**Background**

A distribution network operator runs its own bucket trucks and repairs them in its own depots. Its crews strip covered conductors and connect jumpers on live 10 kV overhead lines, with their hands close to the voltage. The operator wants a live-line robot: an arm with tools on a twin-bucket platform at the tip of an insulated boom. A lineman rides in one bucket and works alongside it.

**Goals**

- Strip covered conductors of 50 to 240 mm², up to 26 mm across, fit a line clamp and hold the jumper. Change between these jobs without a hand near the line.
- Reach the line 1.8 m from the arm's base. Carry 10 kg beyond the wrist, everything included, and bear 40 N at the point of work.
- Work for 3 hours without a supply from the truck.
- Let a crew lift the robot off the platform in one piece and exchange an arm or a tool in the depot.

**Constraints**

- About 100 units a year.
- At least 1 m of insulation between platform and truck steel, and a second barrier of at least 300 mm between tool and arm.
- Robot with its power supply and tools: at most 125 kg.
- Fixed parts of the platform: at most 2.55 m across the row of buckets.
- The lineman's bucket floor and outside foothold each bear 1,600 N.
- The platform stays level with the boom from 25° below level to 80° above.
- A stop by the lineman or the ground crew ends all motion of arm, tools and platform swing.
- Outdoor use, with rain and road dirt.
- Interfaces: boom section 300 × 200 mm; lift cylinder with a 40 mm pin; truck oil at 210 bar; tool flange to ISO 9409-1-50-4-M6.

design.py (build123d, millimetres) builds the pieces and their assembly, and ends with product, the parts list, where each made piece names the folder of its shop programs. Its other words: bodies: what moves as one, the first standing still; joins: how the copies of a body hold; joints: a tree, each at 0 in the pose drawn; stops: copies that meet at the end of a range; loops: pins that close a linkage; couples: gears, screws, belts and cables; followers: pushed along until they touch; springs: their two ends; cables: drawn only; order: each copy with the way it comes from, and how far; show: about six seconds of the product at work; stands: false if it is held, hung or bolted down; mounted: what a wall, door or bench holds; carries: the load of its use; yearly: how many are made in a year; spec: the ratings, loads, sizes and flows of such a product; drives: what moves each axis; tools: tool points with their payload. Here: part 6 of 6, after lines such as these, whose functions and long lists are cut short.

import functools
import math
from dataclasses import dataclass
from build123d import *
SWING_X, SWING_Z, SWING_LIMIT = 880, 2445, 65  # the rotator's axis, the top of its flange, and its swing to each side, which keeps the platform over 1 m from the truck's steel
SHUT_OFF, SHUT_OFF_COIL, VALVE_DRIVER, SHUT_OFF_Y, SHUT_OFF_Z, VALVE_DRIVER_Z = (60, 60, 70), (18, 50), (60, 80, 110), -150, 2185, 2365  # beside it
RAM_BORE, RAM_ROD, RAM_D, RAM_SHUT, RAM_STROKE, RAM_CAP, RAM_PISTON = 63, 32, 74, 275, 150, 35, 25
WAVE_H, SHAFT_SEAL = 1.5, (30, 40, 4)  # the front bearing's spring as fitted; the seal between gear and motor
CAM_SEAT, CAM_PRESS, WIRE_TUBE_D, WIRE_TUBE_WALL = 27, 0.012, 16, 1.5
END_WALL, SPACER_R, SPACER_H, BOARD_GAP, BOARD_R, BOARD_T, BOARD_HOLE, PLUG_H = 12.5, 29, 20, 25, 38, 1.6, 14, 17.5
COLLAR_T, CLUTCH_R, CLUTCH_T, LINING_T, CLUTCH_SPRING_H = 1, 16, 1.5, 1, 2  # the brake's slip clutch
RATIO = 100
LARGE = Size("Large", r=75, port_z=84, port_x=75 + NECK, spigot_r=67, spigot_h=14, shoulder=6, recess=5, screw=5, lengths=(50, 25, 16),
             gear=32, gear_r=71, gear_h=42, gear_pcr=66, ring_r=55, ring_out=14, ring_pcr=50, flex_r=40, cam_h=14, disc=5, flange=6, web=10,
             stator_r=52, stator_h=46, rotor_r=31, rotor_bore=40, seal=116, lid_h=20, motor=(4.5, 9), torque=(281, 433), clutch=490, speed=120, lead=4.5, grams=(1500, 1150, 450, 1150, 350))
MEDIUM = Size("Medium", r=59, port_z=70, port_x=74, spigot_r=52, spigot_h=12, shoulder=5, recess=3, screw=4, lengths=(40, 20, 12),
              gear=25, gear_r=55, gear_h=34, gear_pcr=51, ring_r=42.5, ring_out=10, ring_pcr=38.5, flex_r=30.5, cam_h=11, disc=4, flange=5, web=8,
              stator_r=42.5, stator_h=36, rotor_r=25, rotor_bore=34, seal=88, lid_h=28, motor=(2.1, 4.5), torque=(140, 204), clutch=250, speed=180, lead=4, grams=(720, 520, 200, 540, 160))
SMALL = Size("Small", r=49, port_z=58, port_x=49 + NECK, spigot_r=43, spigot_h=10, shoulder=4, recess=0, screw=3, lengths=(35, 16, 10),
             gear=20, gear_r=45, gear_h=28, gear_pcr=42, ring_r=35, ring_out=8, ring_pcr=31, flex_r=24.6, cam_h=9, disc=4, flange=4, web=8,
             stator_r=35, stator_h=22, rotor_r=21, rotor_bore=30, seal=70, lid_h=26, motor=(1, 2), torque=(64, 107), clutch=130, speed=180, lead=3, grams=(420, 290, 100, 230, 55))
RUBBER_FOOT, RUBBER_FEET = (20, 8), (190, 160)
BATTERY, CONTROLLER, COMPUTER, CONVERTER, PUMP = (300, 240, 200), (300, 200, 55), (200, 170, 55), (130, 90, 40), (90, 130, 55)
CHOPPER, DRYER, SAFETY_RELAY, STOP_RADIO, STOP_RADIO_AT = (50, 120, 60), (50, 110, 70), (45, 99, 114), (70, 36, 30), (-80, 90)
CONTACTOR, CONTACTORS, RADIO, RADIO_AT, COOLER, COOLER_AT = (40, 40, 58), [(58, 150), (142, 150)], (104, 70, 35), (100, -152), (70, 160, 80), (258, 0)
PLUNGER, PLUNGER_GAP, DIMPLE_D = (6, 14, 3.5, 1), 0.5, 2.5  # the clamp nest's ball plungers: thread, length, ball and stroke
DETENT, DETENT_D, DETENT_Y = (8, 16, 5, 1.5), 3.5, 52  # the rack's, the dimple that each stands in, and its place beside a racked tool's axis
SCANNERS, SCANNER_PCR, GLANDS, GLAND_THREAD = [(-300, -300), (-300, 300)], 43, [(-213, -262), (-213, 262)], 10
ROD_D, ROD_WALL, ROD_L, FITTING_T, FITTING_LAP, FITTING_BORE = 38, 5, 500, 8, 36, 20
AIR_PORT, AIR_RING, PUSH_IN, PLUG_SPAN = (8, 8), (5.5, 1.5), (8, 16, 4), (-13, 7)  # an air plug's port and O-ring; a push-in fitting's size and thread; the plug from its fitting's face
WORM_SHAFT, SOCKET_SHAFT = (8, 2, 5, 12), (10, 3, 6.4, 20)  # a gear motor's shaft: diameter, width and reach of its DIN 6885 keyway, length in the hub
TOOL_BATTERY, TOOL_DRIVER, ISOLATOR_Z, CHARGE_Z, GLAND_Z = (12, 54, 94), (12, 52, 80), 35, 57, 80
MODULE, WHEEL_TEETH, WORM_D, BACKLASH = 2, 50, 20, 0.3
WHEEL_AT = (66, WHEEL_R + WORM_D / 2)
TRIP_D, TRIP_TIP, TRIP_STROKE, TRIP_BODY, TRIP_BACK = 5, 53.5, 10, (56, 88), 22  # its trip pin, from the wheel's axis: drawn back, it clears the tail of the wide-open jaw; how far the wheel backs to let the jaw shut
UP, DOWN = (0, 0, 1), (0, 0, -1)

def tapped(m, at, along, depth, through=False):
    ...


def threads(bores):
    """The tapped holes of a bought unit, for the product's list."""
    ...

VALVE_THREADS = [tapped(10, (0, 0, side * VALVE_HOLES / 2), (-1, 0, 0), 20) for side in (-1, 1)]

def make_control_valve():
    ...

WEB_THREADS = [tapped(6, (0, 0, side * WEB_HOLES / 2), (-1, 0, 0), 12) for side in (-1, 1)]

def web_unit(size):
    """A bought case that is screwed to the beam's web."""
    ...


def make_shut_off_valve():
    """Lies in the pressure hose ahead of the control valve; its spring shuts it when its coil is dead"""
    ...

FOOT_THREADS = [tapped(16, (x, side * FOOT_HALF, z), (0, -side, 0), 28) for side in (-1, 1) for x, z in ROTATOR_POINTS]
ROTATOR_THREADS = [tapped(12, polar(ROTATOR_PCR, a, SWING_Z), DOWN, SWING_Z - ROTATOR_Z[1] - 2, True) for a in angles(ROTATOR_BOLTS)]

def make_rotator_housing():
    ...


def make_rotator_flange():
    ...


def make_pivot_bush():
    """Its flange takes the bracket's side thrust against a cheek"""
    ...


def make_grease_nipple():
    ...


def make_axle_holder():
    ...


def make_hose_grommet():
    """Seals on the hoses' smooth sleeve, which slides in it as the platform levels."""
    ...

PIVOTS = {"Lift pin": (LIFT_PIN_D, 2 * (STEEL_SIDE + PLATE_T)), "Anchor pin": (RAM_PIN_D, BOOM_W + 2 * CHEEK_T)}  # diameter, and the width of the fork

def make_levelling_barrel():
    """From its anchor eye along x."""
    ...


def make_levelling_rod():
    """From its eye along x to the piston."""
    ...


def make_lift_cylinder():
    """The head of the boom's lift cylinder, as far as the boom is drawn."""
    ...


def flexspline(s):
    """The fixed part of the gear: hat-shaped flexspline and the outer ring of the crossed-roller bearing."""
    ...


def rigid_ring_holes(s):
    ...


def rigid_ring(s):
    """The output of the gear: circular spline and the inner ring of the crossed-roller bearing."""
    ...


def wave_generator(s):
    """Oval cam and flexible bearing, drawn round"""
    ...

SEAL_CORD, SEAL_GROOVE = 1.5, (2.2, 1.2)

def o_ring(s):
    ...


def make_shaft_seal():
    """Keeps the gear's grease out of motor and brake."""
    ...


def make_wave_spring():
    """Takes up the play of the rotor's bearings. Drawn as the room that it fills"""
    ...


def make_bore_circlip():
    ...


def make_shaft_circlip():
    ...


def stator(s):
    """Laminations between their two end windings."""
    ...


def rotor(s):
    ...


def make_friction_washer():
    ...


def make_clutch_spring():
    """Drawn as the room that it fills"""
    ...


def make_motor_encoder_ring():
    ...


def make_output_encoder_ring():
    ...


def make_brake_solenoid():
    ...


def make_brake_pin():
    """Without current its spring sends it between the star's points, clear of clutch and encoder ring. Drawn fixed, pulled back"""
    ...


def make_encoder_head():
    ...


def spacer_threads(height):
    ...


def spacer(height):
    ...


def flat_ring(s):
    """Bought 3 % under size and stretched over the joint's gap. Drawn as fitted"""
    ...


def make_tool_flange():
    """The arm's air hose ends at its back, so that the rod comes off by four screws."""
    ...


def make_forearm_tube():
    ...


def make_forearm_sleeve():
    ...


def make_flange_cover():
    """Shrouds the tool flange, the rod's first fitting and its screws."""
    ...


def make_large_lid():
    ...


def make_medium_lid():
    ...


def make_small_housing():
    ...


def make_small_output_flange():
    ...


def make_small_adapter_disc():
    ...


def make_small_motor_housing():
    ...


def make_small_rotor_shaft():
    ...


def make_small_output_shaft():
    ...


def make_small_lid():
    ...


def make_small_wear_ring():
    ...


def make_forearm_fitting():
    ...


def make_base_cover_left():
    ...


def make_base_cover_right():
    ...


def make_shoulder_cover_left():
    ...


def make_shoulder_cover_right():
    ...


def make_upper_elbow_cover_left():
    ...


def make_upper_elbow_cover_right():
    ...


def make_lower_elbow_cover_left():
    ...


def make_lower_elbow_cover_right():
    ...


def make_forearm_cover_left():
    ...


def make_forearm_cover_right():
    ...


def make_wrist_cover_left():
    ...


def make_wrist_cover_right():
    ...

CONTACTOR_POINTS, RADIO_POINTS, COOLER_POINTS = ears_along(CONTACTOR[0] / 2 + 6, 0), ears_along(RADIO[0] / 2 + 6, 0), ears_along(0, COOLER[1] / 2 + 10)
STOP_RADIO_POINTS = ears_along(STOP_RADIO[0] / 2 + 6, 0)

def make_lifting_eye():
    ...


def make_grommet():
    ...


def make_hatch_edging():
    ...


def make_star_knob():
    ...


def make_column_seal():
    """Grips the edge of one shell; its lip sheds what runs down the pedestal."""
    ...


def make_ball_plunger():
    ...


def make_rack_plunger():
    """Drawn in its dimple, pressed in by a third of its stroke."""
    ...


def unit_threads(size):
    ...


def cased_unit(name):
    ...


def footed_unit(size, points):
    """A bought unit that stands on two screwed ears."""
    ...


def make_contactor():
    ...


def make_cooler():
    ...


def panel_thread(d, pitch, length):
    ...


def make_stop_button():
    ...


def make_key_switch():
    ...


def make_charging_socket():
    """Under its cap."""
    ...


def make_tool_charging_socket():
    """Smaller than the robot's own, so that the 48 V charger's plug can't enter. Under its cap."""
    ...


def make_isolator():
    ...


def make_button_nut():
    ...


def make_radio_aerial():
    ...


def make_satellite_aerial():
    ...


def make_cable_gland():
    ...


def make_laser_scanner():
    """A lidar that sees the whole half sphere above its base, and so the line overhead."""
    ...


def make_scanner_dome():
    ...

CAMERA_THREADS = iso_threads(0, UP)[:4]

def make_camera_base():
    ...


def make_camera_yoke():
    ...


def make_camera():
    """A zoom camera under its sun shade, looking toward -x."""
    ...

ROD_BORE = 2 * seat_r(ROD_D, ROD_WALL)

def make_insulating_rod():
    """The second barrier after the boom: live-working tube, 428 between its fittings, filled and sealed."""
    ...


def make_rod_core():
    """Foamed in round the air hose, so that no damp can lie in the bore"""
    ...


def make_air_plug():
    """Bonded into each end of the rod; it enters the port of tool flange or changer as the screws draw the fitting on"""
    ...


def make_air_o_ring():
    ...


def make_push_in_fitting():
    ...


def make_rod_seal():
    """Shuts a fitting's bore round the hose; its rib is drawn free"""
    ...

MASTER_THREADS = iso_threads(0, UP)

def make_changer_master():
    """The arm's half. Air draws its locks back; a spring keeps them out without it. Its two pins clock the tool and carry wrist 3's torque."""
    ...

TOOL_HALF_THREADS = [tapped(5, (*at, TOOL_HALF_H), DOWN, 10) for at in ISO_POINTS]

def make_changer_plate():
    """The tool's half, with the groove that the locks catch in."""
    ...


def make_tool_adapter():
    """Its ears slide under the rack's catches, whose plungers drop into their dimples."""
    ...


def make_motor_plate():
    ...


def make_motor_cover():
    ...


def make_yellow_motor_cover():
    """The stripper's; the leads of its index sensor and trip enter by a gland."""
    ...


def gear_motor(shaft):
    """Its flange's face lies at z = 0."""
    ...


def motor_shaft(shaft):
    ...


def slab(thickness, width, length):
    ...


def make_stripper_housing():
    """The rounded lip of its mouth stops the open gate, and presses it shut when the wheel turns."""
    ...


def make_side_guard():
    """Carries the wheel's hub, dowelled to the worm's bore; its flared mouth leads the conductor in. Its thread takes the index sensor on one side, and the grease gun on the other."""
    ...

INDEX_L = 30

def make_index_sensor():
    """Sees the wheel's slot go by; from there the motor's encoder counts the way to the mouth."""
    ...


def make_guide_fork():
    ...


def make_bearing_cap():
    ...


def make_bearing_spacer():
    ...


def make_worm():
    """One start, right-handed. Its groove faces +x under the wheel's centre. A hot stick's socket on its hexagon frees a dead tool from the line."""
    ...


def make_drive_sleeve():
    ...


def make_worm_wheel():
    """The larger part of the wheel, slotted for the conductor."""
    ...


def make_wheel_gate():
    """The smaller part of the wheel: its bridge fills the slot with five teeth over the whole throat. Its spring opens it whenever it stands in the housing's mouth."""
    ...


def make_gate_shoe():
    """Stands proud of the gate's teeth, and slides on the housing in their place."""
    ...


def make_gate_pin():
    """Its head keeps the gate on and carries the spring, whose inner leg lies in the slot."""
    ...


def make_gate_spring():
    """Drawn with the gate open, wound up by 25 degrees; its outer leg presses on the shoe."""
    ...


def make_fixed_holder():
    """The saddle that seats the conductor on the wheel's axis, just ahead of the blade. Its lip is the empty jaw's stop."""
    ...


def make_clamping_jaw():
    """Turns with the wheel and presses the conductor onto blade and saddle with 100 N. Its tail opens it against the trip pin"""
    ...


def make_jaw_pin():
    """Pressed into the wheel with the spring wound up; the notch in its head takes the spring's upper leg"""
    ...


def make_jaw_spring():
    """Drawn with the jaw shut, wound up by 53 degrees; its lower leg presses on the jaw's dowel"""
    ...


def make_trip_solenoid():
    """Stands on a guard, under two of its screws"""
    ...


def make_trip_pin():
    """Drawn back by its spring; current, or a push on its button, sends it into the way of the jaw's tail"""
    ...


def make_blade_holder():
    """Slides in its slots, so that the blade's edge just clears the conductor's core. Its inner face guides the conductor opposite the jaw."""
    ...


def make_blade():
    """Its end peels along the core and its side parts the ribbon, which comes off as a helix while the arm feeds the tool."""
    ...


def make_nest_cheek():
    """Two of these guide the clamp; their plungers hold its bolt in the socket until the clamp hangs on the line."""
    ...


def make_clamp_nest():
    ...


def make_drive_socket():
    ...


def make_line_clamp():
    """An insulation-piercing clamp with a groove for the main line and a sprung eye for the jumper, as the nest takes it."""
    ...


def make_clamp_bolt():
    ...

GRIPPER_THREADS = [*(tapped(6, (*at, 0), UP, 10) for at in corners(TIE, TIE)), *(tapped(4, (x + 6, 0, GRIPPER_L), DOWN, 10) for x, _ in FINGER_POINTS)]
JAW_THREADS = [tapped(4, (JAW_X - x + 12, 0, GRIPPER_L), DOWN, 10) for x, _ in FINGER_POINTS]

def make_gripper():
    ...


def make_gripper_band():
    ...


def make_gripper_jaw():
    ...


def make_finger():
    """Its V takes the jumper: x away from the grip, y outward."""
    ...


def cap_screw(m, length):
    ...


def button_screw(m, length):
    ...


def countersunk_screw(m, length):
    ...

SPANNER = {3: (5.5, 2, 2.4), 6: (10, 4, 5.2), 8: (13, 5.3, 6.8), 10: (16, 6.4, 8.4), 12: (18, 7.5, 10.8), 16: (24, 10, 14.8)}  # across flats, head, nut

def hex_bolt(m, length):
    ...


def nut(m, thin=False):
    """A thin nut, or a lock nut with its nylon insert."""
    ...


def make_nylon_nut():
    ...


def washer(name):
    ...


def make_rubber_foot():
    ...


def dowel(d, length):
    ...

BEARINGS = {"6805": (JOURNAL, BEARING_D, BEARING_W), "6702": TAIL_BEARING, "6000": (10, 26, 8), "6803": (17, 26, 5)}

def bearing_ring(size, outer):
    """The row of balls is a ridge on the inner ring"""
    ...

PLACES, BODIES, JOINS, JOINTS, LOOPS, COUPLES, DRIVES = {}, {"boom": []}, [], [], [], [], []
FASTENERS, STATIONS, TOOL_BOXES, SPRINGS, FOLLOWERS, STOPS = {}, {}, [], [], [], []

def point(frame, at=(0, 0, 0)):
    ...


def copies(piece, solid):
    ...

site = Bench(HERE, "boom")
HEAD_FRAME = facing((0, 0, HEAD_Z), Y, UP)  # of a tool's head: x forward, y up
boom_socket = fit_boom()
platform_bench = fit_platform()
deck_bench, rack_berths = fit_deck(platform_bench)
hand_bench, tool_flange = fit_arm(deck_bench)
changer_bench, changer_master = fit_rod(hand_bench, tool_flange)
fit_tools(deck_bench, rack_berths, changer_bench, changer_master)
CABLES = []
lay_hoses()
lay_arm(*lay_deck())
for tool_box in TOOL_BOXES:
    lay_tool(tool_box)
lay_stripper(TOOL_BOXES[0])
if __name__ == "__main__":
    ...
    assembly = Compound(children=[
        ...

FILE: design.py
        *copies("Forearm tube", make_forearm_tube()),  # Forearm tube
        *copies("Forearm fitting", make_forearm_fitting()),  # Forearm fitting
        *copies("Forearm sleeve", make_forearm_sleeve()),  # Forearm sleeve
        *copies("Small housing", make_small_housing()),  # Small housing
        *copies("Small rotor shaft", make_small_rotor_shaft()),  # Small rotor shaft
        *copies("Small motor housing", make_small_motor_housing()),  # Small motor housing
        *copies("Small adapter disc", make_small_adapter_disc()),  # Small adapter disc
        *copies("Small output flange", make_small_output_flange()),  # Small output flange
        *copies("Small output shaft", make_small_output_shaft()),  # Small output shaft
        *copies("Small wear ring", make_small_wear_ring()),  # Small wear ring
        *copies("Tool flange", make_tool_flange()),  # Tool flange
        *copies("Flange cover", make_flange_cover()),  # Flange cover
        *copies("Large lid", make_large_lid()),  # Large lid
        *copies("Base cover left", make_base_cover_left()),  # Base cover left
        *copies("Base cover right", make_base_cover_right()),  # Base cover right
        *copies("Shoulder cover left", make_shoulder_cover_left()),  # Shoulder cover left
        *copies("Shoulder cover right", make_shoulder_cover_right()),  # Shoulder cover right
        *copies("Lower elbow cover left", make_lower_elbow_cover_left()),  # Lower elbow cover left
        *copies("Lower elbow cover right", make_lower_elbow_cover_right()),  # Lower elbow cover right
        *copies("Medium lid", make_medium_lid()),  # Medium lid
        *copies("Upper elbow cover left", make_upper_elbow_cover_left()),  # Upper elbow cover left
        *copies("Upper elbow cover right", make_upper_elbow_cover_right()),  # Upper elbow cover right
        *copies("Small lid", make_small_lid()),  # Small lid
        *copies("Forearm cover left", make_forearm_cover_left()),  # Forearm cover left
        *copies("Forearm cover right", make_forearm_cover_right()),  # Forearm cover right
        *copies("Wrist cover left", make_wrist_cover_left()),  # Wrist cover left
        *copies("Wrist cover right", make_wrist_cover_right()),  # Wrist cover right
        *copies("Air plug", make_air_plug()),  # Air plug
        *copies("Stripper housing", make_stripper_housing()),  # Stripper housing
        *copies("Worm wheel", make_worm_wheel()),  # Worm wheel
        *copies("Wheel gate", make_wheel_gate()),  # Wheel gate
        *copies("Gate shoe", make_gate_shoe()),  # Gate shoe
        *copies("Gate pin", make_gate_pin()),  # Gate pin
        *copies("Worm", make_worm()),  # Worm
        *copies("Drive sleeve", make_drive_sleeve()),  # Drive sleeve
        *copies("Bearing spacer", make_bearing_spacer()),  # Bearing spacer
        *copies("Bearing cap", make_bearing_cap()),  # Bearing cap
        *copies("Side guard", make_side_guard()),  # Side guard
        *copies("Guide fork", make_guide_fork()),  # Guide fork
        *copies("Fixed holder", make_fixed_holder()),  # Fixed holder
        *copies("Blade holder", make_blade_holder()),  # Blade holder
        *copies("Blade", make_blade()),  # Blade
        *copies("Clamping jaw", make_clamping_jaw()),  # Clamping jaw
        *copies("Jaw pin", make_jaw_pin()),  # Jaw pin
        *copies("Motor plate", make_motor_plate()),  # Motor plate
        *copies("Yellow motor cover", make_yellow_motor_cover()),  # Yellow motor cover
        *copies("Tool adapter", make_tool_adapter()),  # Tool adapter
        *copies("Clamp nest", make_clamp_nest()),  # Clamp nest
        *copies("Nest cheek", make_nest_cheek()),  # Nest cheek
        *copies("Drive socket", make_drive_socket()),  # Drive socket
        *copies("Motor cover", make_motor_cover()),  # Motor cover
        *copies("Gripper band", make_gripper_band()),  # Gripper band
        *copies("Finger", make_finger()),  # Finger
        *copies("Hose grommet", make_hose_grommet()),  # Hose grommet
        *copies("Backing washer", washer("Backing washer")),  # Backing washer
        *copies("Lift cylinder", make_lift_cylinder()),  # Lift cylinder
        *copies("Levelling barrel", make_levelling_barrel()),  # Levelling barrel
        *copies("Levelling rod", make_levelling_rod()),  # Levelling rod
        *copies("Pivot bush", make_pivot_bush()),  # Pivot bush
        *copies("Grease nipple", make_grease_nipple()),  # Grease nipple
        *copies("Axle holder", make_axle_holder()),  # Axle holder
        *copies("Shim washer", washer("Shim washer")),  # Shim washer
        *copies("Rotator housing", make_rotator_housing()),  # Rotator housing
        *copies("Rotator flange", make_rotator_flange()),  # Rotator flange
        *copies("Control valve", make_control_valve()),  # Control valve
        *copies("Shut-off valve", make_shut_off_valve()),  # Shut-off valve
        *copies("Valve driver", web_unit(VALVE_DRIVER)),  # Valve driver
        *copies("Conical washer", washer("Conical washer")),  # Conical washer
        *copies("Grommet", make_grommet()),  # Grommet
        *copies("Hatch edging", make_hatch_edging()),  # Hatch edging
        *copies("Battery", cased_unit("Battery")),  # Battery
        *copies("Arm controller", cased_unit("Arm controller")),  # Arm controller
        *copies("Computer", cased_unit("Computer")),  # Computer
        *copies("Converter", cased_unit("Converter")),  # Converter
        *copies("Air pump", cased_unit("Air pump")),  # Air pump
        *copies("Brake chopper", cased_unit("Brake chopper")),  # Brake chopper
        *copies("Air dryer", cased_unit("Air dryer")),  # Air dryer
        *copies("Safety relay", cased_unit("Safety relay")),  # Safety relay
        *copies("Rubber foot", make_rubber_foot()),  # Rubber foot
        *copies("Spacer M3x20", spacer(SPACER_H)),  # Spacer M3x20
        *copies("Spacer M3x25", spacer(BOARD_GAP)),  # Spacer M3x25
        *copies("Contactor", make_contactor()),  # Contactor
        *copies("Radio", footed_unit(RADIO, RADIO_POINTS)),  # Radio
        *copies("Cooler", make_cooler()),  # Cooler
        *copies("Stop receiver", footed_unit(STOP_RADIO, STOP_RADIO_POINTS)),  # Stop receiver
        *copies("Column seal", make_column_seal()),  # Column seal
        *copies("Key switch", make_key_switch()),  # Key switch
        *copies("Button nut", make_button_nut()),  # Button nut
        *copies("Satellite aerial", make_satellite_aerial()),  # Satellite aerial
        *copies("Panel nut", nut(12, True)),  # Panel nut
        *copies("Charging socket", make_charging_socket()),  # Charging socket
        *copies("Radio aerial", make_radio_aerial()),  # Radio aerial
        *copies("Stop button", make_stop_button()),  # Stop button
        *copies("Laser scanner", make_laser_scanner()),  # Laser scanner
        *copies("Scanner dome", make_scanner_dome()),  # Scanner dome
        *copies("Cable gland", make_cable_gland()),  # Cable gland
        *copies("Lifting eye", make_lifting_eye()),  # Lifting eye
        *copies("Ball plunger", make_ball_plunger()),  # Ball plunger
        *copies("Rack plunger", make_rack_plunger()),  # Rack plunger
        *copies("Camera base", make_camera_base()),  # Camera base
        *copies("Camera yoke", make_camera_yoke()),  # Camera yoke
        *copies("Camera", make_camera()),  # Camera
        *copies("Tray washer", washer("Tray washer")),  # Tray washer
        *copies("Knob washer", washer("Knob washer")),  # Knob washer
        *copies("Holder washer", washer("Holder washer")),  # Holder washer
        *copies("Star knob", make_star_knob()),  # Star knob
        *copies("Large rotor", rotor(LARGE)),  # Large rotor
        *copies("Large stator", stator(LARGE)),  # Large stator
        *copies("Shaft seal", make_shaft_seal()),  # Shaft seal
        *copies("Large O-ring", o_ring(LARGE)),  # Large O-ring
        *copies("Large flexspline", flexspline(LARGE)),  # Large flexspline
        *copies("Large rigid ring", rigid_ring(LARGE)),  # Large rigid ring
        *copies("Large wave generator", wave_generator(LARGE)),  # Large wave generator
        *copies("Wave spring", make_wave_spring()),  # Wave spring
        *copies("Bore circlip", make_bore_circlip()),  # Bore circlip
        *copies("Shaft circlip", make_shaft_circlip()),  # Shaft circlip
        *copies("Friction washer", make_friction_washer()),  # Friction washer
        *copies("Large clutch spring", make_clutch_spring()),  # Large clutch spring
        *copies("Medium clutch spring", make_clutch_spring()),  # Medium clutch spring
        *copies("Small clutch spring", make_clutch_spring()),  # Small clutch spring
        *copies("Motor encoder ring", make_motor_encoder_ring()),  # Motor encoder ring
        *copies("Output encoder ring", make_output_encoder_ring()),  # Output encoder ring
        *copies("Brake solenoid", make_brake_solenoid()),  # Brake solenoid
        *copies("Brake pin", make_brake_pin()),  # Brake pin
        *copies("Encoder head", make_encoder_head()),  # Encoder head
        *copies("Large flat ring", flat_ring(LARGE)),  # Large flat ring
        *copies("Medium rotor", rotor(MEDIUM)),  # Medium rotor
        *copies("Medium stator", stator(MEDIUM)),  # Medium stator
        *copies("Medium O-ring", o_ring(MEDIUM)),  # Medium O-ring
        *copies("Medium flexspline", flexspline(MEDIUM)),  # Medium flexspline
        *copies("Medium rigid ring", rigid_ring(MEDIUM)),  # Medium rigid ring
        *copies("Medium wave generator", wave_generator(MEDIUM)),  # Medium wave generator
        *copies("Medium flat ring", flat_ring(MEDIUM)),  # Medium flat ring
        *copies("Small rotor", rotor(SMALL)),  # Small rotor
        *copies("Small stator", stator(SMALL)),  # Small stator
        *copies("Small O-ring", o_ring(SMALL)),  # Small O-ring
        *copies("Small flexspline", flexspline(SMALL)),  # Small flexspline
        *copies("Small rigid ring", rigid_ring(SMALL)),  # Small rigid ring
        *copies("Small wave generator", wave_generator(SMALL)),  # Small wave generator
        *copies("Small flat ring", flat_ring(SMALL)),  # Small flat ring
        *copies("Insulating rod", make_insulating_rod()),  # Insulating rod
        *copies("Rod seal", make_rod_seal()),  # Rod seal
        *copies("Rod core", make_rod_core()),  # Rod core
        *copies("Air O-ring", make_air_o_ring()),  # Air O-ring
        *copies("Push-in fitting", make_push_in_fitting()),  # Push-in fitting
        *copies("Changer master", make_changer_master()),  # Changer master
        *copies("Gate spring", make_gate_spring()),  # Gate spring
        *copies("Jaw spring", make_jaw_spring()),  # Jaw spring
        *copies("Trip solenoid", make_trip_solenoid()),  # Trip solenoid
        *copies("Trip pin", make_trip_pin()),  # Trip pin
        *copies("Index sensor", make_index_sensor()),  # Index sensor
        *copies("Isolator", make_isolator()),  # Isolator
        *copies("Tool charging socket", make_tool_charging_socket()),  # Tool charging socket
        *copies("Small panel nut", nut(8, True)),  # Small panel nut

        *copies("Gland nut", nut(12, True)),  # Gland nut
        *copies("Stripper motor", gear_motor(WORM_SHAFT)),  # Stripper motor
        *copies("Stripper motor shaft", motor_shaft(WORM_SHAFT)),  # Stripper motor shaft
        *copies("Tool battery", slab(*TOOL_BATTERY)),  # Tool battery
        *copies("Tool driver", slab(*TOOL_DRIVER)),  # Tool driver
        *copies("Changer plate", make_changer_plate()),  # Changer plate
        *copies("Socket motor", gear_motor(SOCKET_SHAFT)),  # Socket motor
        *copies("Socket motor shaft", motor_shaft(SOCKET_SHAFT)),  # Socket motor shaft
        *copies("Line clamp", make_line_clamp()),  # Line clamp
        *copies("Clamp bolt", make_clamp_bolt()),  # Clamp bolt
        *copies("Gripper", make_gripper()),  # Gripper
        *copies("Gripper jaw", make_gripper_jaw()),  # Gripper jaw
        *copies("Bearing 6000 inner ring", bearing_ring("6000", False)),  # Bearing 6000 inner ring
        *copies("Bearing 6000 outer ring", bearing_ring("6000", True)),  # Bearing 6000 outer ring
        *copies("Bearing 6702 inner ring", bearing_ring("6702", False)),  # Bearing 6702 inner ring
        *copies("Bearing 6702 outer ring", bearing_ring("6702", True)),  # Bearing 6702 outer ring
        *copies("Bearing 6803 inner ring", bearing_ring("6803", False)),  # Bearing 6803 inner ring
        *copies("Bearing 6803 outer ring", bearing_ring("6803", True)),  # Bearing 6803 outer ring
        *copies("Bearing 6805 inner ring", bearing_ring("6805", False)),  # Bearing 6805 inner ring
        *copies("Bearing 6805 outer ring", bearing_ring("6805", True)),  # Bearing 6805 outer ring
        *copies("Button screw M3x8", button_screw(3, 8)),  # Button screw M3x8
        *copies("Button screw M4x12", button_screw(4, 12)),  # Button screw M4x12
        *copies("Button screw M6x16", button_screw(6, 16)),  # Button screw M6x16
        *copies("Cap screw M10x30", cap_screw(10, 30)),  # Cap screw M10x30
        *copies("Cap screw M12x35", cap_screw(12, 35)),  # Cap screw M12x35
        *copies("Cap screw M2.5x8", cap_screw(2.5, 8)),  # Cap screw M2.5x8
        *copies("Cap screw M3x10", cap_screw(3, 10)),  # Cap screw M3x10
        *copies("Cap screw M3x16", cap_screw(3, 16)),  # Cap screw M3x16
        *copies("Cap screw M3x35", cap_screw(3, 35)),  # Cap screw M3x35
        *copies("Cap screw M3x8", cap_screw(3, 8)),  # Cap screw M3x8
        *copies("Cap screw M4x10", cap_screw(4, 10)),  # Cap screw M4x10
        *copies("Cap screw M4x12", cap_screw(4, 12)),  # Cap screw M4x12
        *copies("Cap screw M4x16", cap_screw(4, 16)),  # Cap screw M4x16
        *copies("Cap screw M4x20", cap_screw(4, 20)),  # Cap screw M4x20
        *copies("Cap screw M4x40", cap_screw(4, 40)),  # Cap screw M4x40
        *copies("Cap screw M4x8", cap_screw(4, 8)),  # Cap screw M4x8
        *copies("Cap screw M5x10", cap_screw(5, 10)),  # Cap screw M5x10
        *copies("Cap screw M5x12", cap_screw(5, 12)),  # Cap screw M5x12
        *copies("Cap screw M5x16", cap_screw(5, 16)),  # Cap screw M5x16
        *copies("Cap screw M5x25", cap_screw(5, 25)),  # Cap screw M5x25
        *copies("Cap screw M5x50", cap_screw(5, 50)),  # Cap screw M5x50
        *copies("Cap screw M6x130", cap_screw(6, 130)),  # Cap screw M6x130
        *copies("Cap screw M6x16", cap_screw(6, 16)),  # Cap screw M6x16
        *copies("Cap screw M6x20", cap_screw(6, 20)),  # Cap screw M6x20
        *copies("Cap screw M6x30", cap_screw(6, 30)),  # Cap screw M6x30
        *copies("Cap screw M6x35", cap_screw(6, 35)),  # Cap screw M6x35
        *copies("Cap screw M6x45", cap_screw(6, 45)),  # Cap screw M6x45
        *copies("Cap screw M8x25", cap_screw(8, 25)),  # Cap screw M8x25
        *copies("Cap screw M8x60", cap_screw(8, 60)),  # Cap screw M8x60
        *copies("Countersunk screw M3x10", countersunk_screw(3, 10)),  # Countersunk screw M3x10
        *copies("Countersunk screw M4x12", countersunk_screw(4, 12)),  # Countersunk screw M4x12
        *copies("Countersunk screw M5x16", countersunk_screw(5, 16)),  # Countersunk screw M5x16
        *copies("Hex bolt M10x16", hex_bolt(10, 16)),  # Hex bolt M10x16
        *copies("Hex bolt M10x20", hex_bolt(10, 20)),  # Hex bolt M10x20
        *copies("Hex bolt M12x30", hex_bolt(12, 30)),  # Hex bolt M12x30
        *copies("Hex bolt M12x40", hex_bolt(12, 40)),  # Hex bolt M12x40
        *copies("Hex bolt M12x50", hex_bolt(12, 50)),  # Hex bolt M12x50
        *copies("Hex bolt M16x35", hex_bolt(16, 35)),  # Hex bolt M16x35
        *copies("Nut M6", nut(6)),  # Nut M6
        *copies("Nut M8", nut(8)),  # Nut M8
        *copies("Nut M12", nut(12)),  # Nut M12
        *copies("Nylon nut M3", make_nylon_nut()),  # Nylon nut M3
        *copies("Nylon screw M3x12", button_screw(3, 12)),  # Nylon screw M3x12
        *copies("Pin 3x10", dowel(3, 10)),  # Pin 3x10
        *copies("Pin 3x16", dowel(3, 16)),  # Pin 3x16
        *copies("Pin 4x20", dowel(4, 20)),  # Pin 4x20
        *copies("Pin 5x45", dowel(5, 45)),  # Pin 5x45
        *copies("Pin 6x12", dowel(6, 12)),  # Pin 6x12
        *copies("Pin 8x20", dowel(8, 20)),  # Pin 8x20
    ])


# ==== The product

ALUMINIUM, SHEET, CASTING, STEEL, LAMINATE = "aluminium 6061-T6", "aluminium 5052-H32", "aluminium A356", "structural steel S355", "phenolic laminate"
WHITE_PAINT, GREY_PAINT, BOOM_GREY, WHITE, BLACK, BROWN = "#ece9e2 paint", "#8d8c84 paint", "#9b9d9c paint", "#f0eee8 plastic", "#17171a plastic", "#a4561c plastic"
ANODISED, ORANGE, BRIGHT = "aluminium", "#b8621e paint", "steel"
# Cut edges that a hand meets are broken 0.4 or tumbled before the coat; these breaks aren't drawn
MADE = [  # material, finish, pieces
    ("HDPE", WHITE, ["Bucket", "Liner", "Step", "Upper arm sleeve", "Forearm sleeve"]),
    ("ASA", WHITE, ["Front shell", "Rear shell", "Shell lap"]),
    ("ASA", BLACK, ["Tray"]),
    (STEEL, WHITE_PAINT, ["Cross beam", "Beam end", "Swing plate", "Swing rib", "Beam gusset", "Beam stiffener", "Post", "Post cap", "Harness eye"]),
    (STEEL, GREY_PAINT, ["Stowing leg", "Leg foot", "Bracket side", "Hose drum", "Hose rail", "Pivot tube", "Eye boss", "Boom cheek"]),
    (STEEL, BOOM_GREY, ["Boom socket half", "Boom lug"]),
    (STEEL, "zinc steel", ["Rib strip", "Cheek pad", "Pin keeper", "Small pin keeper"]),
    ("stainless steel 304", "stainless steel", ["Brake star", "Clutch plate", "Bearing collar", "Drive sleeve", "Rotator shim", "Bolt sleeve"]),
    ("alloy steel 42CrMo4", BRIGHT, [*PIVOTS, "Tip pin", "Eye pin", "Gate pin", "Jaw pin", "Worm", "Drive socket", *(f"{s.name} rotor shaft" for s in (LARGE, MEDIUM, SMALL))]),
    ("tool steel O1", BRIGHT, ["Blade"]),
    ("phosphor bronze", "bronze", ["Worm wheel", "Wheel gate"]),
    ("FR4", BOOM_GREY, ["Boom", "Boom bulkhead"]),
    (LAMINATE, "#eadfb8 paint", ["Camera mast"]),
    (CASTING, "#b9bcc0 paint", ["Elbow", *(f"{s.name} housing" for s in (LARGE, MEDIUM, SMALL))]),
    (ALUMINIUM, ANODISED, [*(f"{s.name} {piece}" for s in (LARGE, MEDIUM, SMALL) for piece in ("output flange", "adapter disc", "motor housing", "output shaft")),
                           "Arm foot", "Tool flange", "Shoulder fitting", "Elbow fitting", "Forearm fitting", "Upper arm tube", "Forearm tube", "Rod fitting", "Air plug", "Deck", "Deck peg", "Rim hook",
                           "Pedestal foot", "Pedestal column", "Pedestal top", "Pedestal gusset", "Pedestal spigot", "Tool adapter", "Motor plate", "Bearing cap", "Bearing spacer",
                           "Guide fork", "Fixed holder", "Blade holder", "Clamping jaw", "Nest cheek", "Rack catch"]),
    (ALUMINIUM, "black anodised aluminium", ["Tray bearer"]),
    (ALUMINIUM, ORANGE, ["Stripper housing", "Clamp nest", "Finger"]),
    (SHEET, ANODISED, ["Equipment frame", "Rack fork", "Rack rest"]),
    ("acetal (POM)", BROWN, ["Side guard"]),
    ("acetal (POM)", WHITE, ["Gate shoe", *(f"{s.name} wear ring" for s in (LARGE, MEDIUM, SMALL))]),
    ("PA12", WHITE, ["Vent hood", *(f"{s.name} lid" for s in (LARGE, MEDIUM, SMALL))]),
    ("PA12", "#f0eee8 paint", ["Flange cover", *(f"{cover} cover {half}" for cover in ("Base", "Shoulder", "Upper elbow", "Lower elbow", "Forearm", "Wrist") for half in ("left", "right"))]),
    ("PA12", BROWN, ["Motor cover", "Gripper band"]),
    ("PA12", "#e8b023 plastic", ["Yellow motor cover"]),
    ("FR4", "green", ["Driver board", "Power board"]),
]


def bought(name, material, finish, grams, tapped_holes=(), **more):
    listed = [*threads(tapped_holes), *more.pop("threads", [])]
    return {"bought": name, "material": material, "finish": finish, "grams": grams, **({"threads": listed} if listed else {}), **more}


def module_parts(s):
    gear = f"strain wave reducer size {s.gear}, {RATIO}:1, hollow, with crossed-roller output bearing, cam bored {CAM_SEAT} H6"
    motor = f"frameless servo motor {2 * s.stator_r:g} x {s.stator_h}, 48 V, {s.motor[0]} Nm rated, {s.motor[1]} Nm peak"
    return {f"{s.name} flexspline": bought(gear, "steel", BRIGHT, s.grams[0]), f"{s.name} rigid ring": bought(gear, "steel", BRIGHT, s.grams[1], rigid_ring_holes(s)),
            f"{s.name} wave generator": bought(gear, "steel", BRIGHT, s.grams[2]), f"{s.name} stator": bought(motor, "steel", "copper", s.grams[3]),
            f"{s.name} rotor": bought(motor, "steel", "blackened steel", s.grams[4]), f"{s.name} O-ring": {"bought": f"ORING {s.seal}x{SEAL_CORD}"},
            f"{s.name} clutch spring": bought(f"nested wave spring 32 x 25.6, 4 free, {s.clutch} N at {CLUTCH_SPRING_H}", "spring steel", "blackened steel", 3),
            f"{s.name} flat ring": bought(f"flat sealing ring {0.97 * 2 * s.r:.0f} x 8.5 x 1, stretched onto {2 * s.r}", "rubber EPDM", "black rubber", round(s.r / 15))}


ROTATOR = f"helical hydraulic rotary actuator, {2 * SWING_LIMIT} degrees between its inner stops, 1800 Nm at 210 bar, with counterbalance valve and angle sensor"
RAM = f"hydraulic cylinder {RAM_BORE}/{RAM_ROD} x {RAM_STROKE}, 210 bar, with bushed eyes and holding valve"
BRAKE = "spring-applied pin brake solenoid 48 V 3 W"
CAMERA = "pan-tilt zoom camera with servo drives 24 V 15 W IP66"
SCANNER = "hemispherical 3D laser scanner, 360 x 90 degrees up to the zenith, 0.1 to 30 m, 24 V 9 W IP67"
TRIP = "push solenoid 22 V 6 W, 10 mm stroke, with spring return and hand button"
CHANGER = "pneumatic tool changer 20 kg, spring-locked, with two locating pins and an 8 air port in its back, ISO 9409-1-50-4-M6"
STRIPPER_MOTOR = "brushless servo gear motor 22 V 120 W with encoder, planetary gearbox 3.7:1, 0.7 Nm"
SOCKET_MOTOR = "brushless servo gear motor 22 V 120 W with encoder, planetary gearbox 100:1, 15 Nm"
GRIPPER = "servo gripper actuator 22 V 150 N, 30 mm stroke, self-locking, with battery, radio and safe torque off"
LINE_CLAMP = "insulation-piercing line clamp 10 kV, 50 to 240 mm2, with shear bolt"
BOUGHT = {
    **{piece: entry for s in (LARGE, MEDIUM, SMALL) for piece, entry in module_parts(s).items()},
    **{f"Bearing {size} {half} ring": {"bought": f"BEARING {size}"} for size in BEARINGS for half in ("inner", "outer")},
    **{f"Bearing 6702 {half} ring": bought("ball bearing 6702, 15 x 21 x 4", "steel", BRIGHT, grams) for half, grams in (("inner", 1.1), ("outer", 2.3))},
    **{piece: {"bought": name} for piece, name in FASTENERS.items()},
    "Nylon screw M3x12": bought(FASTENERS["Nylon screw M3x12"], "PA6", WHITE, 0.1, threads=panel_thread(3, 0.5, 12)),
    "Nylon nut M3": bought("nylon (PA6) hexagon nut M3", "PA6", WHITE, 0.05, [tapped(3, (0, 0, 0), UP, SPANNER[3][2], True)]),
    **{f"Spacer M3x{h}": bought(f"hexagon spacer M3 x {h}, male-female", "brass", "brass", h / 5, threads=spacer_threads(h)) for h in (SPACER_H, BOARD_GAP)},
    "Tray washer": bought("large washer M6, ISO 7093", "steel", "zinc steel", 3),
    "Holder washer": bought("washer M6, ISO 7089, 300 HV", "steel", "zinc steel", 1),
    "Backing washer": bought("large washer M12, ISO 7093", "steel", "zinc steel", 22),
    "Conical washer": bought("conical spring washer M12, DIN 6796", "spring steel", "zinc steel", 12),
    "Knob washer": {"bought": "DIN137 M10"},
    "Bore circlip": bought("circlip DIN 472 37 x 1.5", "spring steel", "blackened steel", 4, flexible=True),
    "Shaft circlip": bought("circlip DIN 471 25 x 1.2", "spring steel", "blackened steel", 2, flexible=True),
    "Friction washer": bought("friction washer 32 x 25.2 x 1, resin-bonded lining, friction 0.35", "phenolic", "#4a3b2c plastic", 0.6),
    "Ball plunger": bought("ball plunger M6 x 14, ball 3.5, 19 to 28 N, with thread lock", "stainless steel", "stainless steel", 2, threads=panel_thread(PLUNGER[0], 1, PLUNGER[1])),
    "Rack plunger": bought("ball plunger M8 x 16, ball 5, 1.5 stroke, 18 to 31 N, with thread lock", "stainless steel", "stainless steel", 4, threads=panel_thread(DETENT[0], 1.25, DETENT[1])),
    "Lifting eye": bought("lifting eye bolt M8, DIN 580, 140 kg", "steel", "zinc steel", 60, threads=panel_thread(8, 1.25, 13)),
    "Rubber foot": {"bought": "FOOT {}x{}".format(*RUBBER_FOOT)},
    "Column seal": bought("edge seal with lip for 3 sheet", "rubber EPDM", "black rubber", 18),
    "Insulating rod": bought(f"gel-coated glass-epoxy tube for live working, IEC 61235, {ROD_D} x {ROD_BORE:g} x {ROD_L}", "glass-epoxy", "#eadfb8 plastic", 450),
    "Air O-ring": {"bought": "ORING {}x{}".format(*AIR_RING)},
    "Push-in fitting": bought("round push-in fitting M5 for a 4 hose, with sealing ring", "brass", "nickel", 4, threads=panel_thread(5, 0.8, PUSH_IN[2])),
    "Rod seal": bought("ribbed sealing plug 20 for a 4 hose", "silicone", "grey rubber", 4),
    "Rod core": bought("closed-cell polyurethane foam, poured", "foam", "#e6dcb0 plastic", 20),
    "Shaft seal": bought("rotary shaft seal {} x {} x {}".format(*SHAFT_SEAL), "rubber NBR", "black rubber", 3),
    "Wave spring": bought("wave spring for a 37 bearing, 3 free, 60 N at 1.5", "spring steel", "blackened steel", 1),
    "Gate spring": bought("torsion spring, wire 1, 11 across, 5.25 turns, 1 N mm a degree", "spring steel", BRIGHT, 1.3, flexible=True),
    "Jaw spring": bought("torsion spring, music wire 3.2, 20 across, 7 turns, 42 N mm a degree", "spring steel", BRIGHT, 30),
    "Trip solenoid": bought(TRIP, "steel", "zinc steel", 40),
    "Trip pin": bought(TRIP, "steel", BRIGHT, 7),
    "Index sensor": bought("inductive sensor M8 x 1, 4 mm, 22 V", "stainless steel", "stainless steel", 8, threads=panel_thread(8, 1, INDEX_L)),
    "Grommet": bought("grommet for an 18 hole in 5 plate", "rubber EPDM", "black rubber", 2),
    "Hatch edging": bought("edge protector for 5 plate", "rubber EPDM", "black rubber", 9),
    "Brake solenoid": bought(BRAKE, "steel", "zinc steel", 18),
    "Brake pin": bought(BRAKE, "steel", BRIGHT, 1),
    "Motor encoder ring": bought("magnetic encoder ring 36 x 25, incremental", "steel", "blackened steel", 16),
    "Output encoder ring": bought("magnetic encoder ring 36 x 15, absolute 19 bit", "steel", "blackened steel", 18),
    "Encoder head": bought("two-track magnetic encoder read head 3.3 V 0.2 W", "PBT-GF30", BLACK, 5),
    "Rotator housing": bought(ROTATOR, "steel", "black paint", 32000, FOOT_THREADS),
    "Rotator flange": bought(ROTATOR, "steel", WHITE_PAINT, 9000, ROTATOR_THREADS),
    "Levelling barrel": bought(RAM, "steel", "black paint", 6000),
    "Levelling rod": bought(RAM, "steel", "chrome", 3000),
    "Pivot bush": bought("flanged bronze bush 40 x 50 x 40 with grease groove, ISO 4379", "bronze", "bronze", 255),
    "Grease nipple": bought("grease nipple M8 x 1, DIN 71412 A", "steel", "zinc steel", 4, threads=panel_thread(8, 1, 5.5)),
    "Axle holder": bought("axle holder 25 x 6, DIN 15058", "steel", "zinc steel", 85),
    "Shim washer": bought("shim ring 17 x 24 x 1, DIN 988", "steel", BRIGHT, 1.8),
    "Lift cylinder": bought("hydraulic lift cylinder 125/40, head end with bushed eye", "steel", GREY_PAINT, 18000),
    "Control valve": bought("hydraulic control valve, 3 hand-worked sections, 210 bar; the swing's section also proportional, 24 V 20 W", "aluminium", "black paint", 5000, VALVE_THREADS),
    "Shut-off valve": bought("normally closed 2/2 poppet valve 210 bar 25 l/min, coil 24 V 8 W, with sprung hand override", "aluminium", "black paint", 900, WEB_THREADS),
    "Valve driver": bought("fail-safe radio valve driver with 24 V 4 Ah battery, safety output, proportional output and sensor input, IP66", "PC", "#8d8c84 plastic", 900, WEB_THREADS),
    "Hose grommet": bought("hose grommet 84 x 70", "rubber EPDM", "black rubber", 300),
    "Star knob": bought("star knob 42 with M10 x 30 steel stud", "steel", BLACK, 45, threads=panel_thread(10, 1.5, 30)),
    "Battery": bought("LiFePO4 battery 48 V 40 Ah, 80 A, with protection, fuse, thermistor and remote switch input", "steel", "#2b4a7a paint", 19400, unit_threads(BATTERY)),
    "Arm controller": bought("six-axis motion and safety controller 24 V 30 W, CAN, with safe limits of position and speed and two safety contacts", "aluminium", ANODISED, 3500, unit_threads(CONTROLLER)),
    "Computer": bought("industrial computer 24 V 60 W with liquid cold plate", "aluminium", "black paint", 2800, unit_threads(COMPUTER)),
    "Converter": bought("DC-DC converter 48 V to 24 V 250 W", "aluminium", ANODISED, 700, unit_threads(CONVERTER)),
    "Air pump": bought("air pump 24 V 30 W 6 bar with 3/2 solenoid valve", "aluminium", "grey paint", 1100, unit_threads(PUMP)),
    "Air dryer": bought("desiccant air dryer 6 bar with indicator, dew point -40 C", "aluminium", ANODISED, 450, unit_threads(DRYER)),
    "Brake chopper": bought("brake chopper 48 V, clamps at 56 V, with resistor 100 W, 2 kW peak", "aluminium", ANODISED, 500, unit_threads(CHOPPER)),
    "Safety relay": bought("two-channel safety relay 24 V 3 W, PL e, with cross-fault detection, edge-monitored reset, feedback loop and three safety contacts 48 V 2 A", "PC", "#e8b023 plastic", 300,
                           unit_threads(SAFETY_RELAY)),
    "Stop receiver": bought("fail-safe radio stop receiver 24 V 2 W, two safety contacts and a reset contact, with enable beacon for the tools and the valve driver, and two worn senders with stop and reset button, IP66", "PC", "#e8b023 plastic", 120),
    "Contactor": bought("DC contactor 80 V 100 A with mirror contact, coil 48 V 3 W", "PBT-GF30", BLACK, 190),
    "Radio": bought("radio, video link and RTK satellite receiver 24 V 12 W", "aluminium", "black paint", 400),
    "Cooler": bought("liquid cooler with pump, radiator and two fans 24 V 20 W", "aluminium", "black paint", 1200),
    "Stop button": bought("emergency stop button 22 mm, two NC contacts 48 V 3 A", "PA6", "#c0281e plastic", 60, threads=panel_thread(22, 1, 12)),
    "Key switch": bought("key switch 22 mm, NO contact 48 V 3 A", "PA6", BLACK, 50, threads=panel_thread(22, 1, 12)),
    "Charging socket": bought("charging socket 60 V 10 A with cap, M12 x 1 panel mount", "PA6", BLACK, 9, threads=panel_thread(12, 1, 10)),
    "Tool charging socket": bought("charging socket 25 V 2 A with cap, M8 x 1 panel mount", "PA6", BLACK, 4, threads=panel_thread(8, 1, 9)),
    "Isolator": bought("isolator switch 30 V 15 A, M12 x 1 panel mount", "PA6", BLACK, 10, threads=panel_thread(12, 1, 10)),
    "Button nut": bought("ring nut M22 x 1", "PA6", BLACK, 2, threads=[{**panel_thread(22, 1, 5)[0], "male": False}]),
    "Radio aerial": bought("whip aerial 2.4 GHz, M12 x 1 panel mount", "PA6", BLACK, 40, threads=panel_thread(12, 1, 12)),
    "Satellite aerial": bought("satellite aerial 76, M12 x 1 panel mount", "ASA", WHITE, 150, threads=panel_thread(12, 1, 12)),
    "Panel nut": {"bought": "ISO4035 M12x1"},
    "Small panel nut": {"bought": "ISO4035 M8x1"},
    "Gland nut": {"bought": "ISO4035 M12x1.5"},
    "Cable gland": bought("cable gland M12 x 1.5 with long thread, for 3 to 6.5 mm", "PA6", BLACK, 5, threads=panel_thread(12, 1.5, GLAND_THREAD)),
    "Laser scanner": bought(SCANNER, "aluminium", WHITE_PAINT, 550),
    "Scanner dome": bought(SCANNER, "PC", BLACK, 250),
    "Camera base": bought(CAMERA, "aluminium", WHITE_PAINT, 300, CAMERA_THREADS),
    "Camera yoke": bought(CAMERA, "aluminium", WHITE_PAINT, 250),
    "Camera": bought(CAMERA, "aluminium", WHITE_PAINT, 550),
    "Changer master": bought(CHANGER, "aluminium", ANODISED, 420, MASTER_THREADS),
    "Changer plate": bought(CHANGER, "aluminium", ANODISED, 200, TOOL_HALF_THREADS),
    "Stripper motor": bought(STRIPPER_MOTOR, "steel", "black paint", 620),
    "Stripper motor shaft": bought(STRIPPER_MOTOR, "steel", BRIGHT, 17),
    "Socket motor": bought(SOCKET_MOTOR, "steel", "black paint", 780),
    "Socket motor shaft": bought(SOCKET_MOTOR, "steel", BRIGHT, 17),
    "Tool battery": bought("lithium battery 22 V 1 Ah with protection and thermistor", "PC", "#2b4a7a plastic", 150),
    "Tool driver": bought("radio-controlled servo driver 22 V 15 A with safe torque off, sensor input and solenoid output", "aluminium", "black paint", 70),
    "Gripper": bought(GRIPPER, "aluminium", ORANGE, 1400, GRIPPER_THREADS),
    "Gripper jaw": bought(GRIPPER, "steel", BRIGHT, 90, JAW_THREADS),
    "Line clamp": bought(LINE_CLAMP, "PA6-GF30", BLACK, 300),
    "Clamp bolt": bought(LINE_CLAMP, "steel", "zinc steel", 45, prop=True),
}


def arm_at(*degrees):
    return dict(zip(STATIONS, degrees))


work_point, backed = point(changer_bench.frame * HEAD_FRAME, (*WHEEL_AT, 0)), TRIP_BACK * WHEEL_TEETH

product = {
    "name": "Live-line distribution robot",
    "yearly": 100,
    "pieces": {**{piece: {"folder": piece.lower().replace(" ", "_"), "material": material, "finish": finish} for material, finish, pieces in MADE for piece in pieces}, **BOUGHT},
    "bodies": BODIES,
    "joins": JOINS,
    # Each range is the joint's own; the controller also keeps the links clear of each other, the deck and the platform,
    #   and arm and tool outside the boundary round the lineman's bucket and 1 m from wherever the truck's steel can stand
    "joints": JOINTS,
    "loops": LOOPS,
    "couples": COUPLES,
    "springs": SPRINGS,
    "followers": FOLLOWERS,
    "stops": STOPS,
    "drives": DRIVES,
    # What the rating leaves for the work, 4 kg, acts at the stripper's wheel and stands among the loads. The controller keeps each gear's mean torque under its rated one.
    "tools": [{"on": tool_flange, "at": point(hand_bench.frame), "payload_kg": 10}],
    # Rails: 48 V, 25 A from the battery through the power board's fuse and both contactors to the arm, and 2 A through the safety relay to the lines RUN1 and RUN2; 24 V, 10 A
    #   from the converter to controller, computer, radio, stop receiver, safety relay, cooler and pump, and from the computer's sockets to scanners and camera;
    #   12 V and 3.3 V made from RUN2 on each driver board; 22 V, 15 A in each tool; 24 V, 2 A in the valve driver, from its own battery.
    # The key switch wakes the battery, which is charged through the socket beside it; each tool has an isolator and a smaller charging socket. No plug fits a socket of another voltage.
    # Each joint's motor (48 V; rated and peak phase current 15 and 23 A at base and shoulder, 11 and 16 A at the elbow, 6 and 10 A at a wrist), brake solenoid and encoder head
    #   has its own lead to the driver board under its lid. The trunk carries only the power that the joints draw together, which the controller limits to 1000 W (21 A);
    #   the brake chopper, on the arm's side of the contactors, takes what they give back.
    # The trunk (48 V on two PTFE cores of 2.5 mm2, of 1.5 beyond the elbow; RUN1, RUN2 and the controller's CAN bus on 0.14 mm2) runs from the power board through the hollow shafts
    #   from driver board to driver board; a plug in the last free socket ends the bus. The changer's air hose runs beside it, from the pump's valve through the dryer to the tool flange;
    #   the rod has a hose of its own between its two air plugs.
    # Each of the two stop channels runs through a contact of the stop button, of the stop receiver and of the controller to the safety relay. The receiver opens on the lineman's button,
    #   on the ground crew's, and when it stops hearing either. RUN1 feeds the first contactor's coil and all brake solenoids, RUN2 the second coil and all gate drivers, so a stop
    #   drops the brakes and takes the torque off whatever the motors feed back. A third contact charges the arm's capacitors through 22 ohms, 0.3 s before the contactors close.
    # Each tool's radio driver feeds its motor from the tool's battery only while it hears the receiver's beacon, which ends when the relay drops; the gripper has both inside.
    # The stripper's driver reads its index sensor and works its trip; it runs backward only at the mouth, to let the jaw shut.
    # The cooler's pump and fans have one lead from the power board. Rotator, levelling cylinder and the lineman's valve are fed by the truck's non-conductive hoses.
    # The valve driver holds the shut-off valve in the pressure hose open only while it hears the beacon, so every stop also ends the swing, and the counterbalance valve holds the platform.
    #   It reads the rotator's angle sensor and works the swing's section at the controller's word by radio.
    "cables": CABLES,
    "order": site.steps,
    "show": [
        {"move": arm_at(20, -26, 2, -7, 12, 3), "seconds": 0.5},  # lifts the stripper away from its rack; shown faster than the 250 mm/s that the controller allows there
        {"move": arm_at(32, -22, -8, -19, 19, -4), "seconds": 0.3},
        {"move": arm_at(26, -51, -27, -29, 27, 25), "seconds": 0.4},  # and draws it back between pedestal and camera mast
        {"move": arm_at(28, -75, -43, -37, 39, 49), "seconds": 0.3},
        {"move": {**arm_at(30, -79, -50, 8, 40, 9), "camera pan": -40, "camera tilt": 20}, "seconds": 0.5},
        {"move": {**arm_at(0, -103, 0, 174, 45, -51), "platform swing": -12, "camera pan": -160, "camera tilt": 60, "stripper worm": backed}, "seconds": 1.7},  # up to the line
        {"move": {"jaw trip": TRIP_STROKE}, "seconds": 0.2},
        {"move": {"stripper worm": 0}, "seconds": 0.2},  # the trip opens the jaw
        {"move": arm_at(12, -89, -9, 180, 46, -39), "seconds": 0.7},  # takes the conductor into the open mouth
        {"move": {"stripper worm": backed}, "seconds": 0.2},  # the jaw shuts on it
        {"move": {"jaw trip": 0}, "seconds": 0.2},
        {"move": {**arm_at(11.2, -88.6, -9.3, 180.1, 45.9, -39.9), "stripper worm": -360 * WHEEL_TEETH}, "seconds": 2.2, "steady": True},  # one turn of the cut, 10 along the conductor
    ],
    "carries": [{"on": ["Liner-1"], "newtons": 1600}, {"on": ["Step-1"], "newtons": 1600}],
    "stands": False,
    "mounted": boom_socket,
    "spec": {"grams": 114000 + 338000, "volts": 48, "watts": 500, "run_hours": 3, "loads": [{"on": tool_flange, "newtons": 120, "way": list(DOWN), "at": point(hand_bench.frame)},
                                                                                                     {"on": "Stripper housing-1", "newtons": 40, "way": list(DOWN), "at": work_point}]},
}
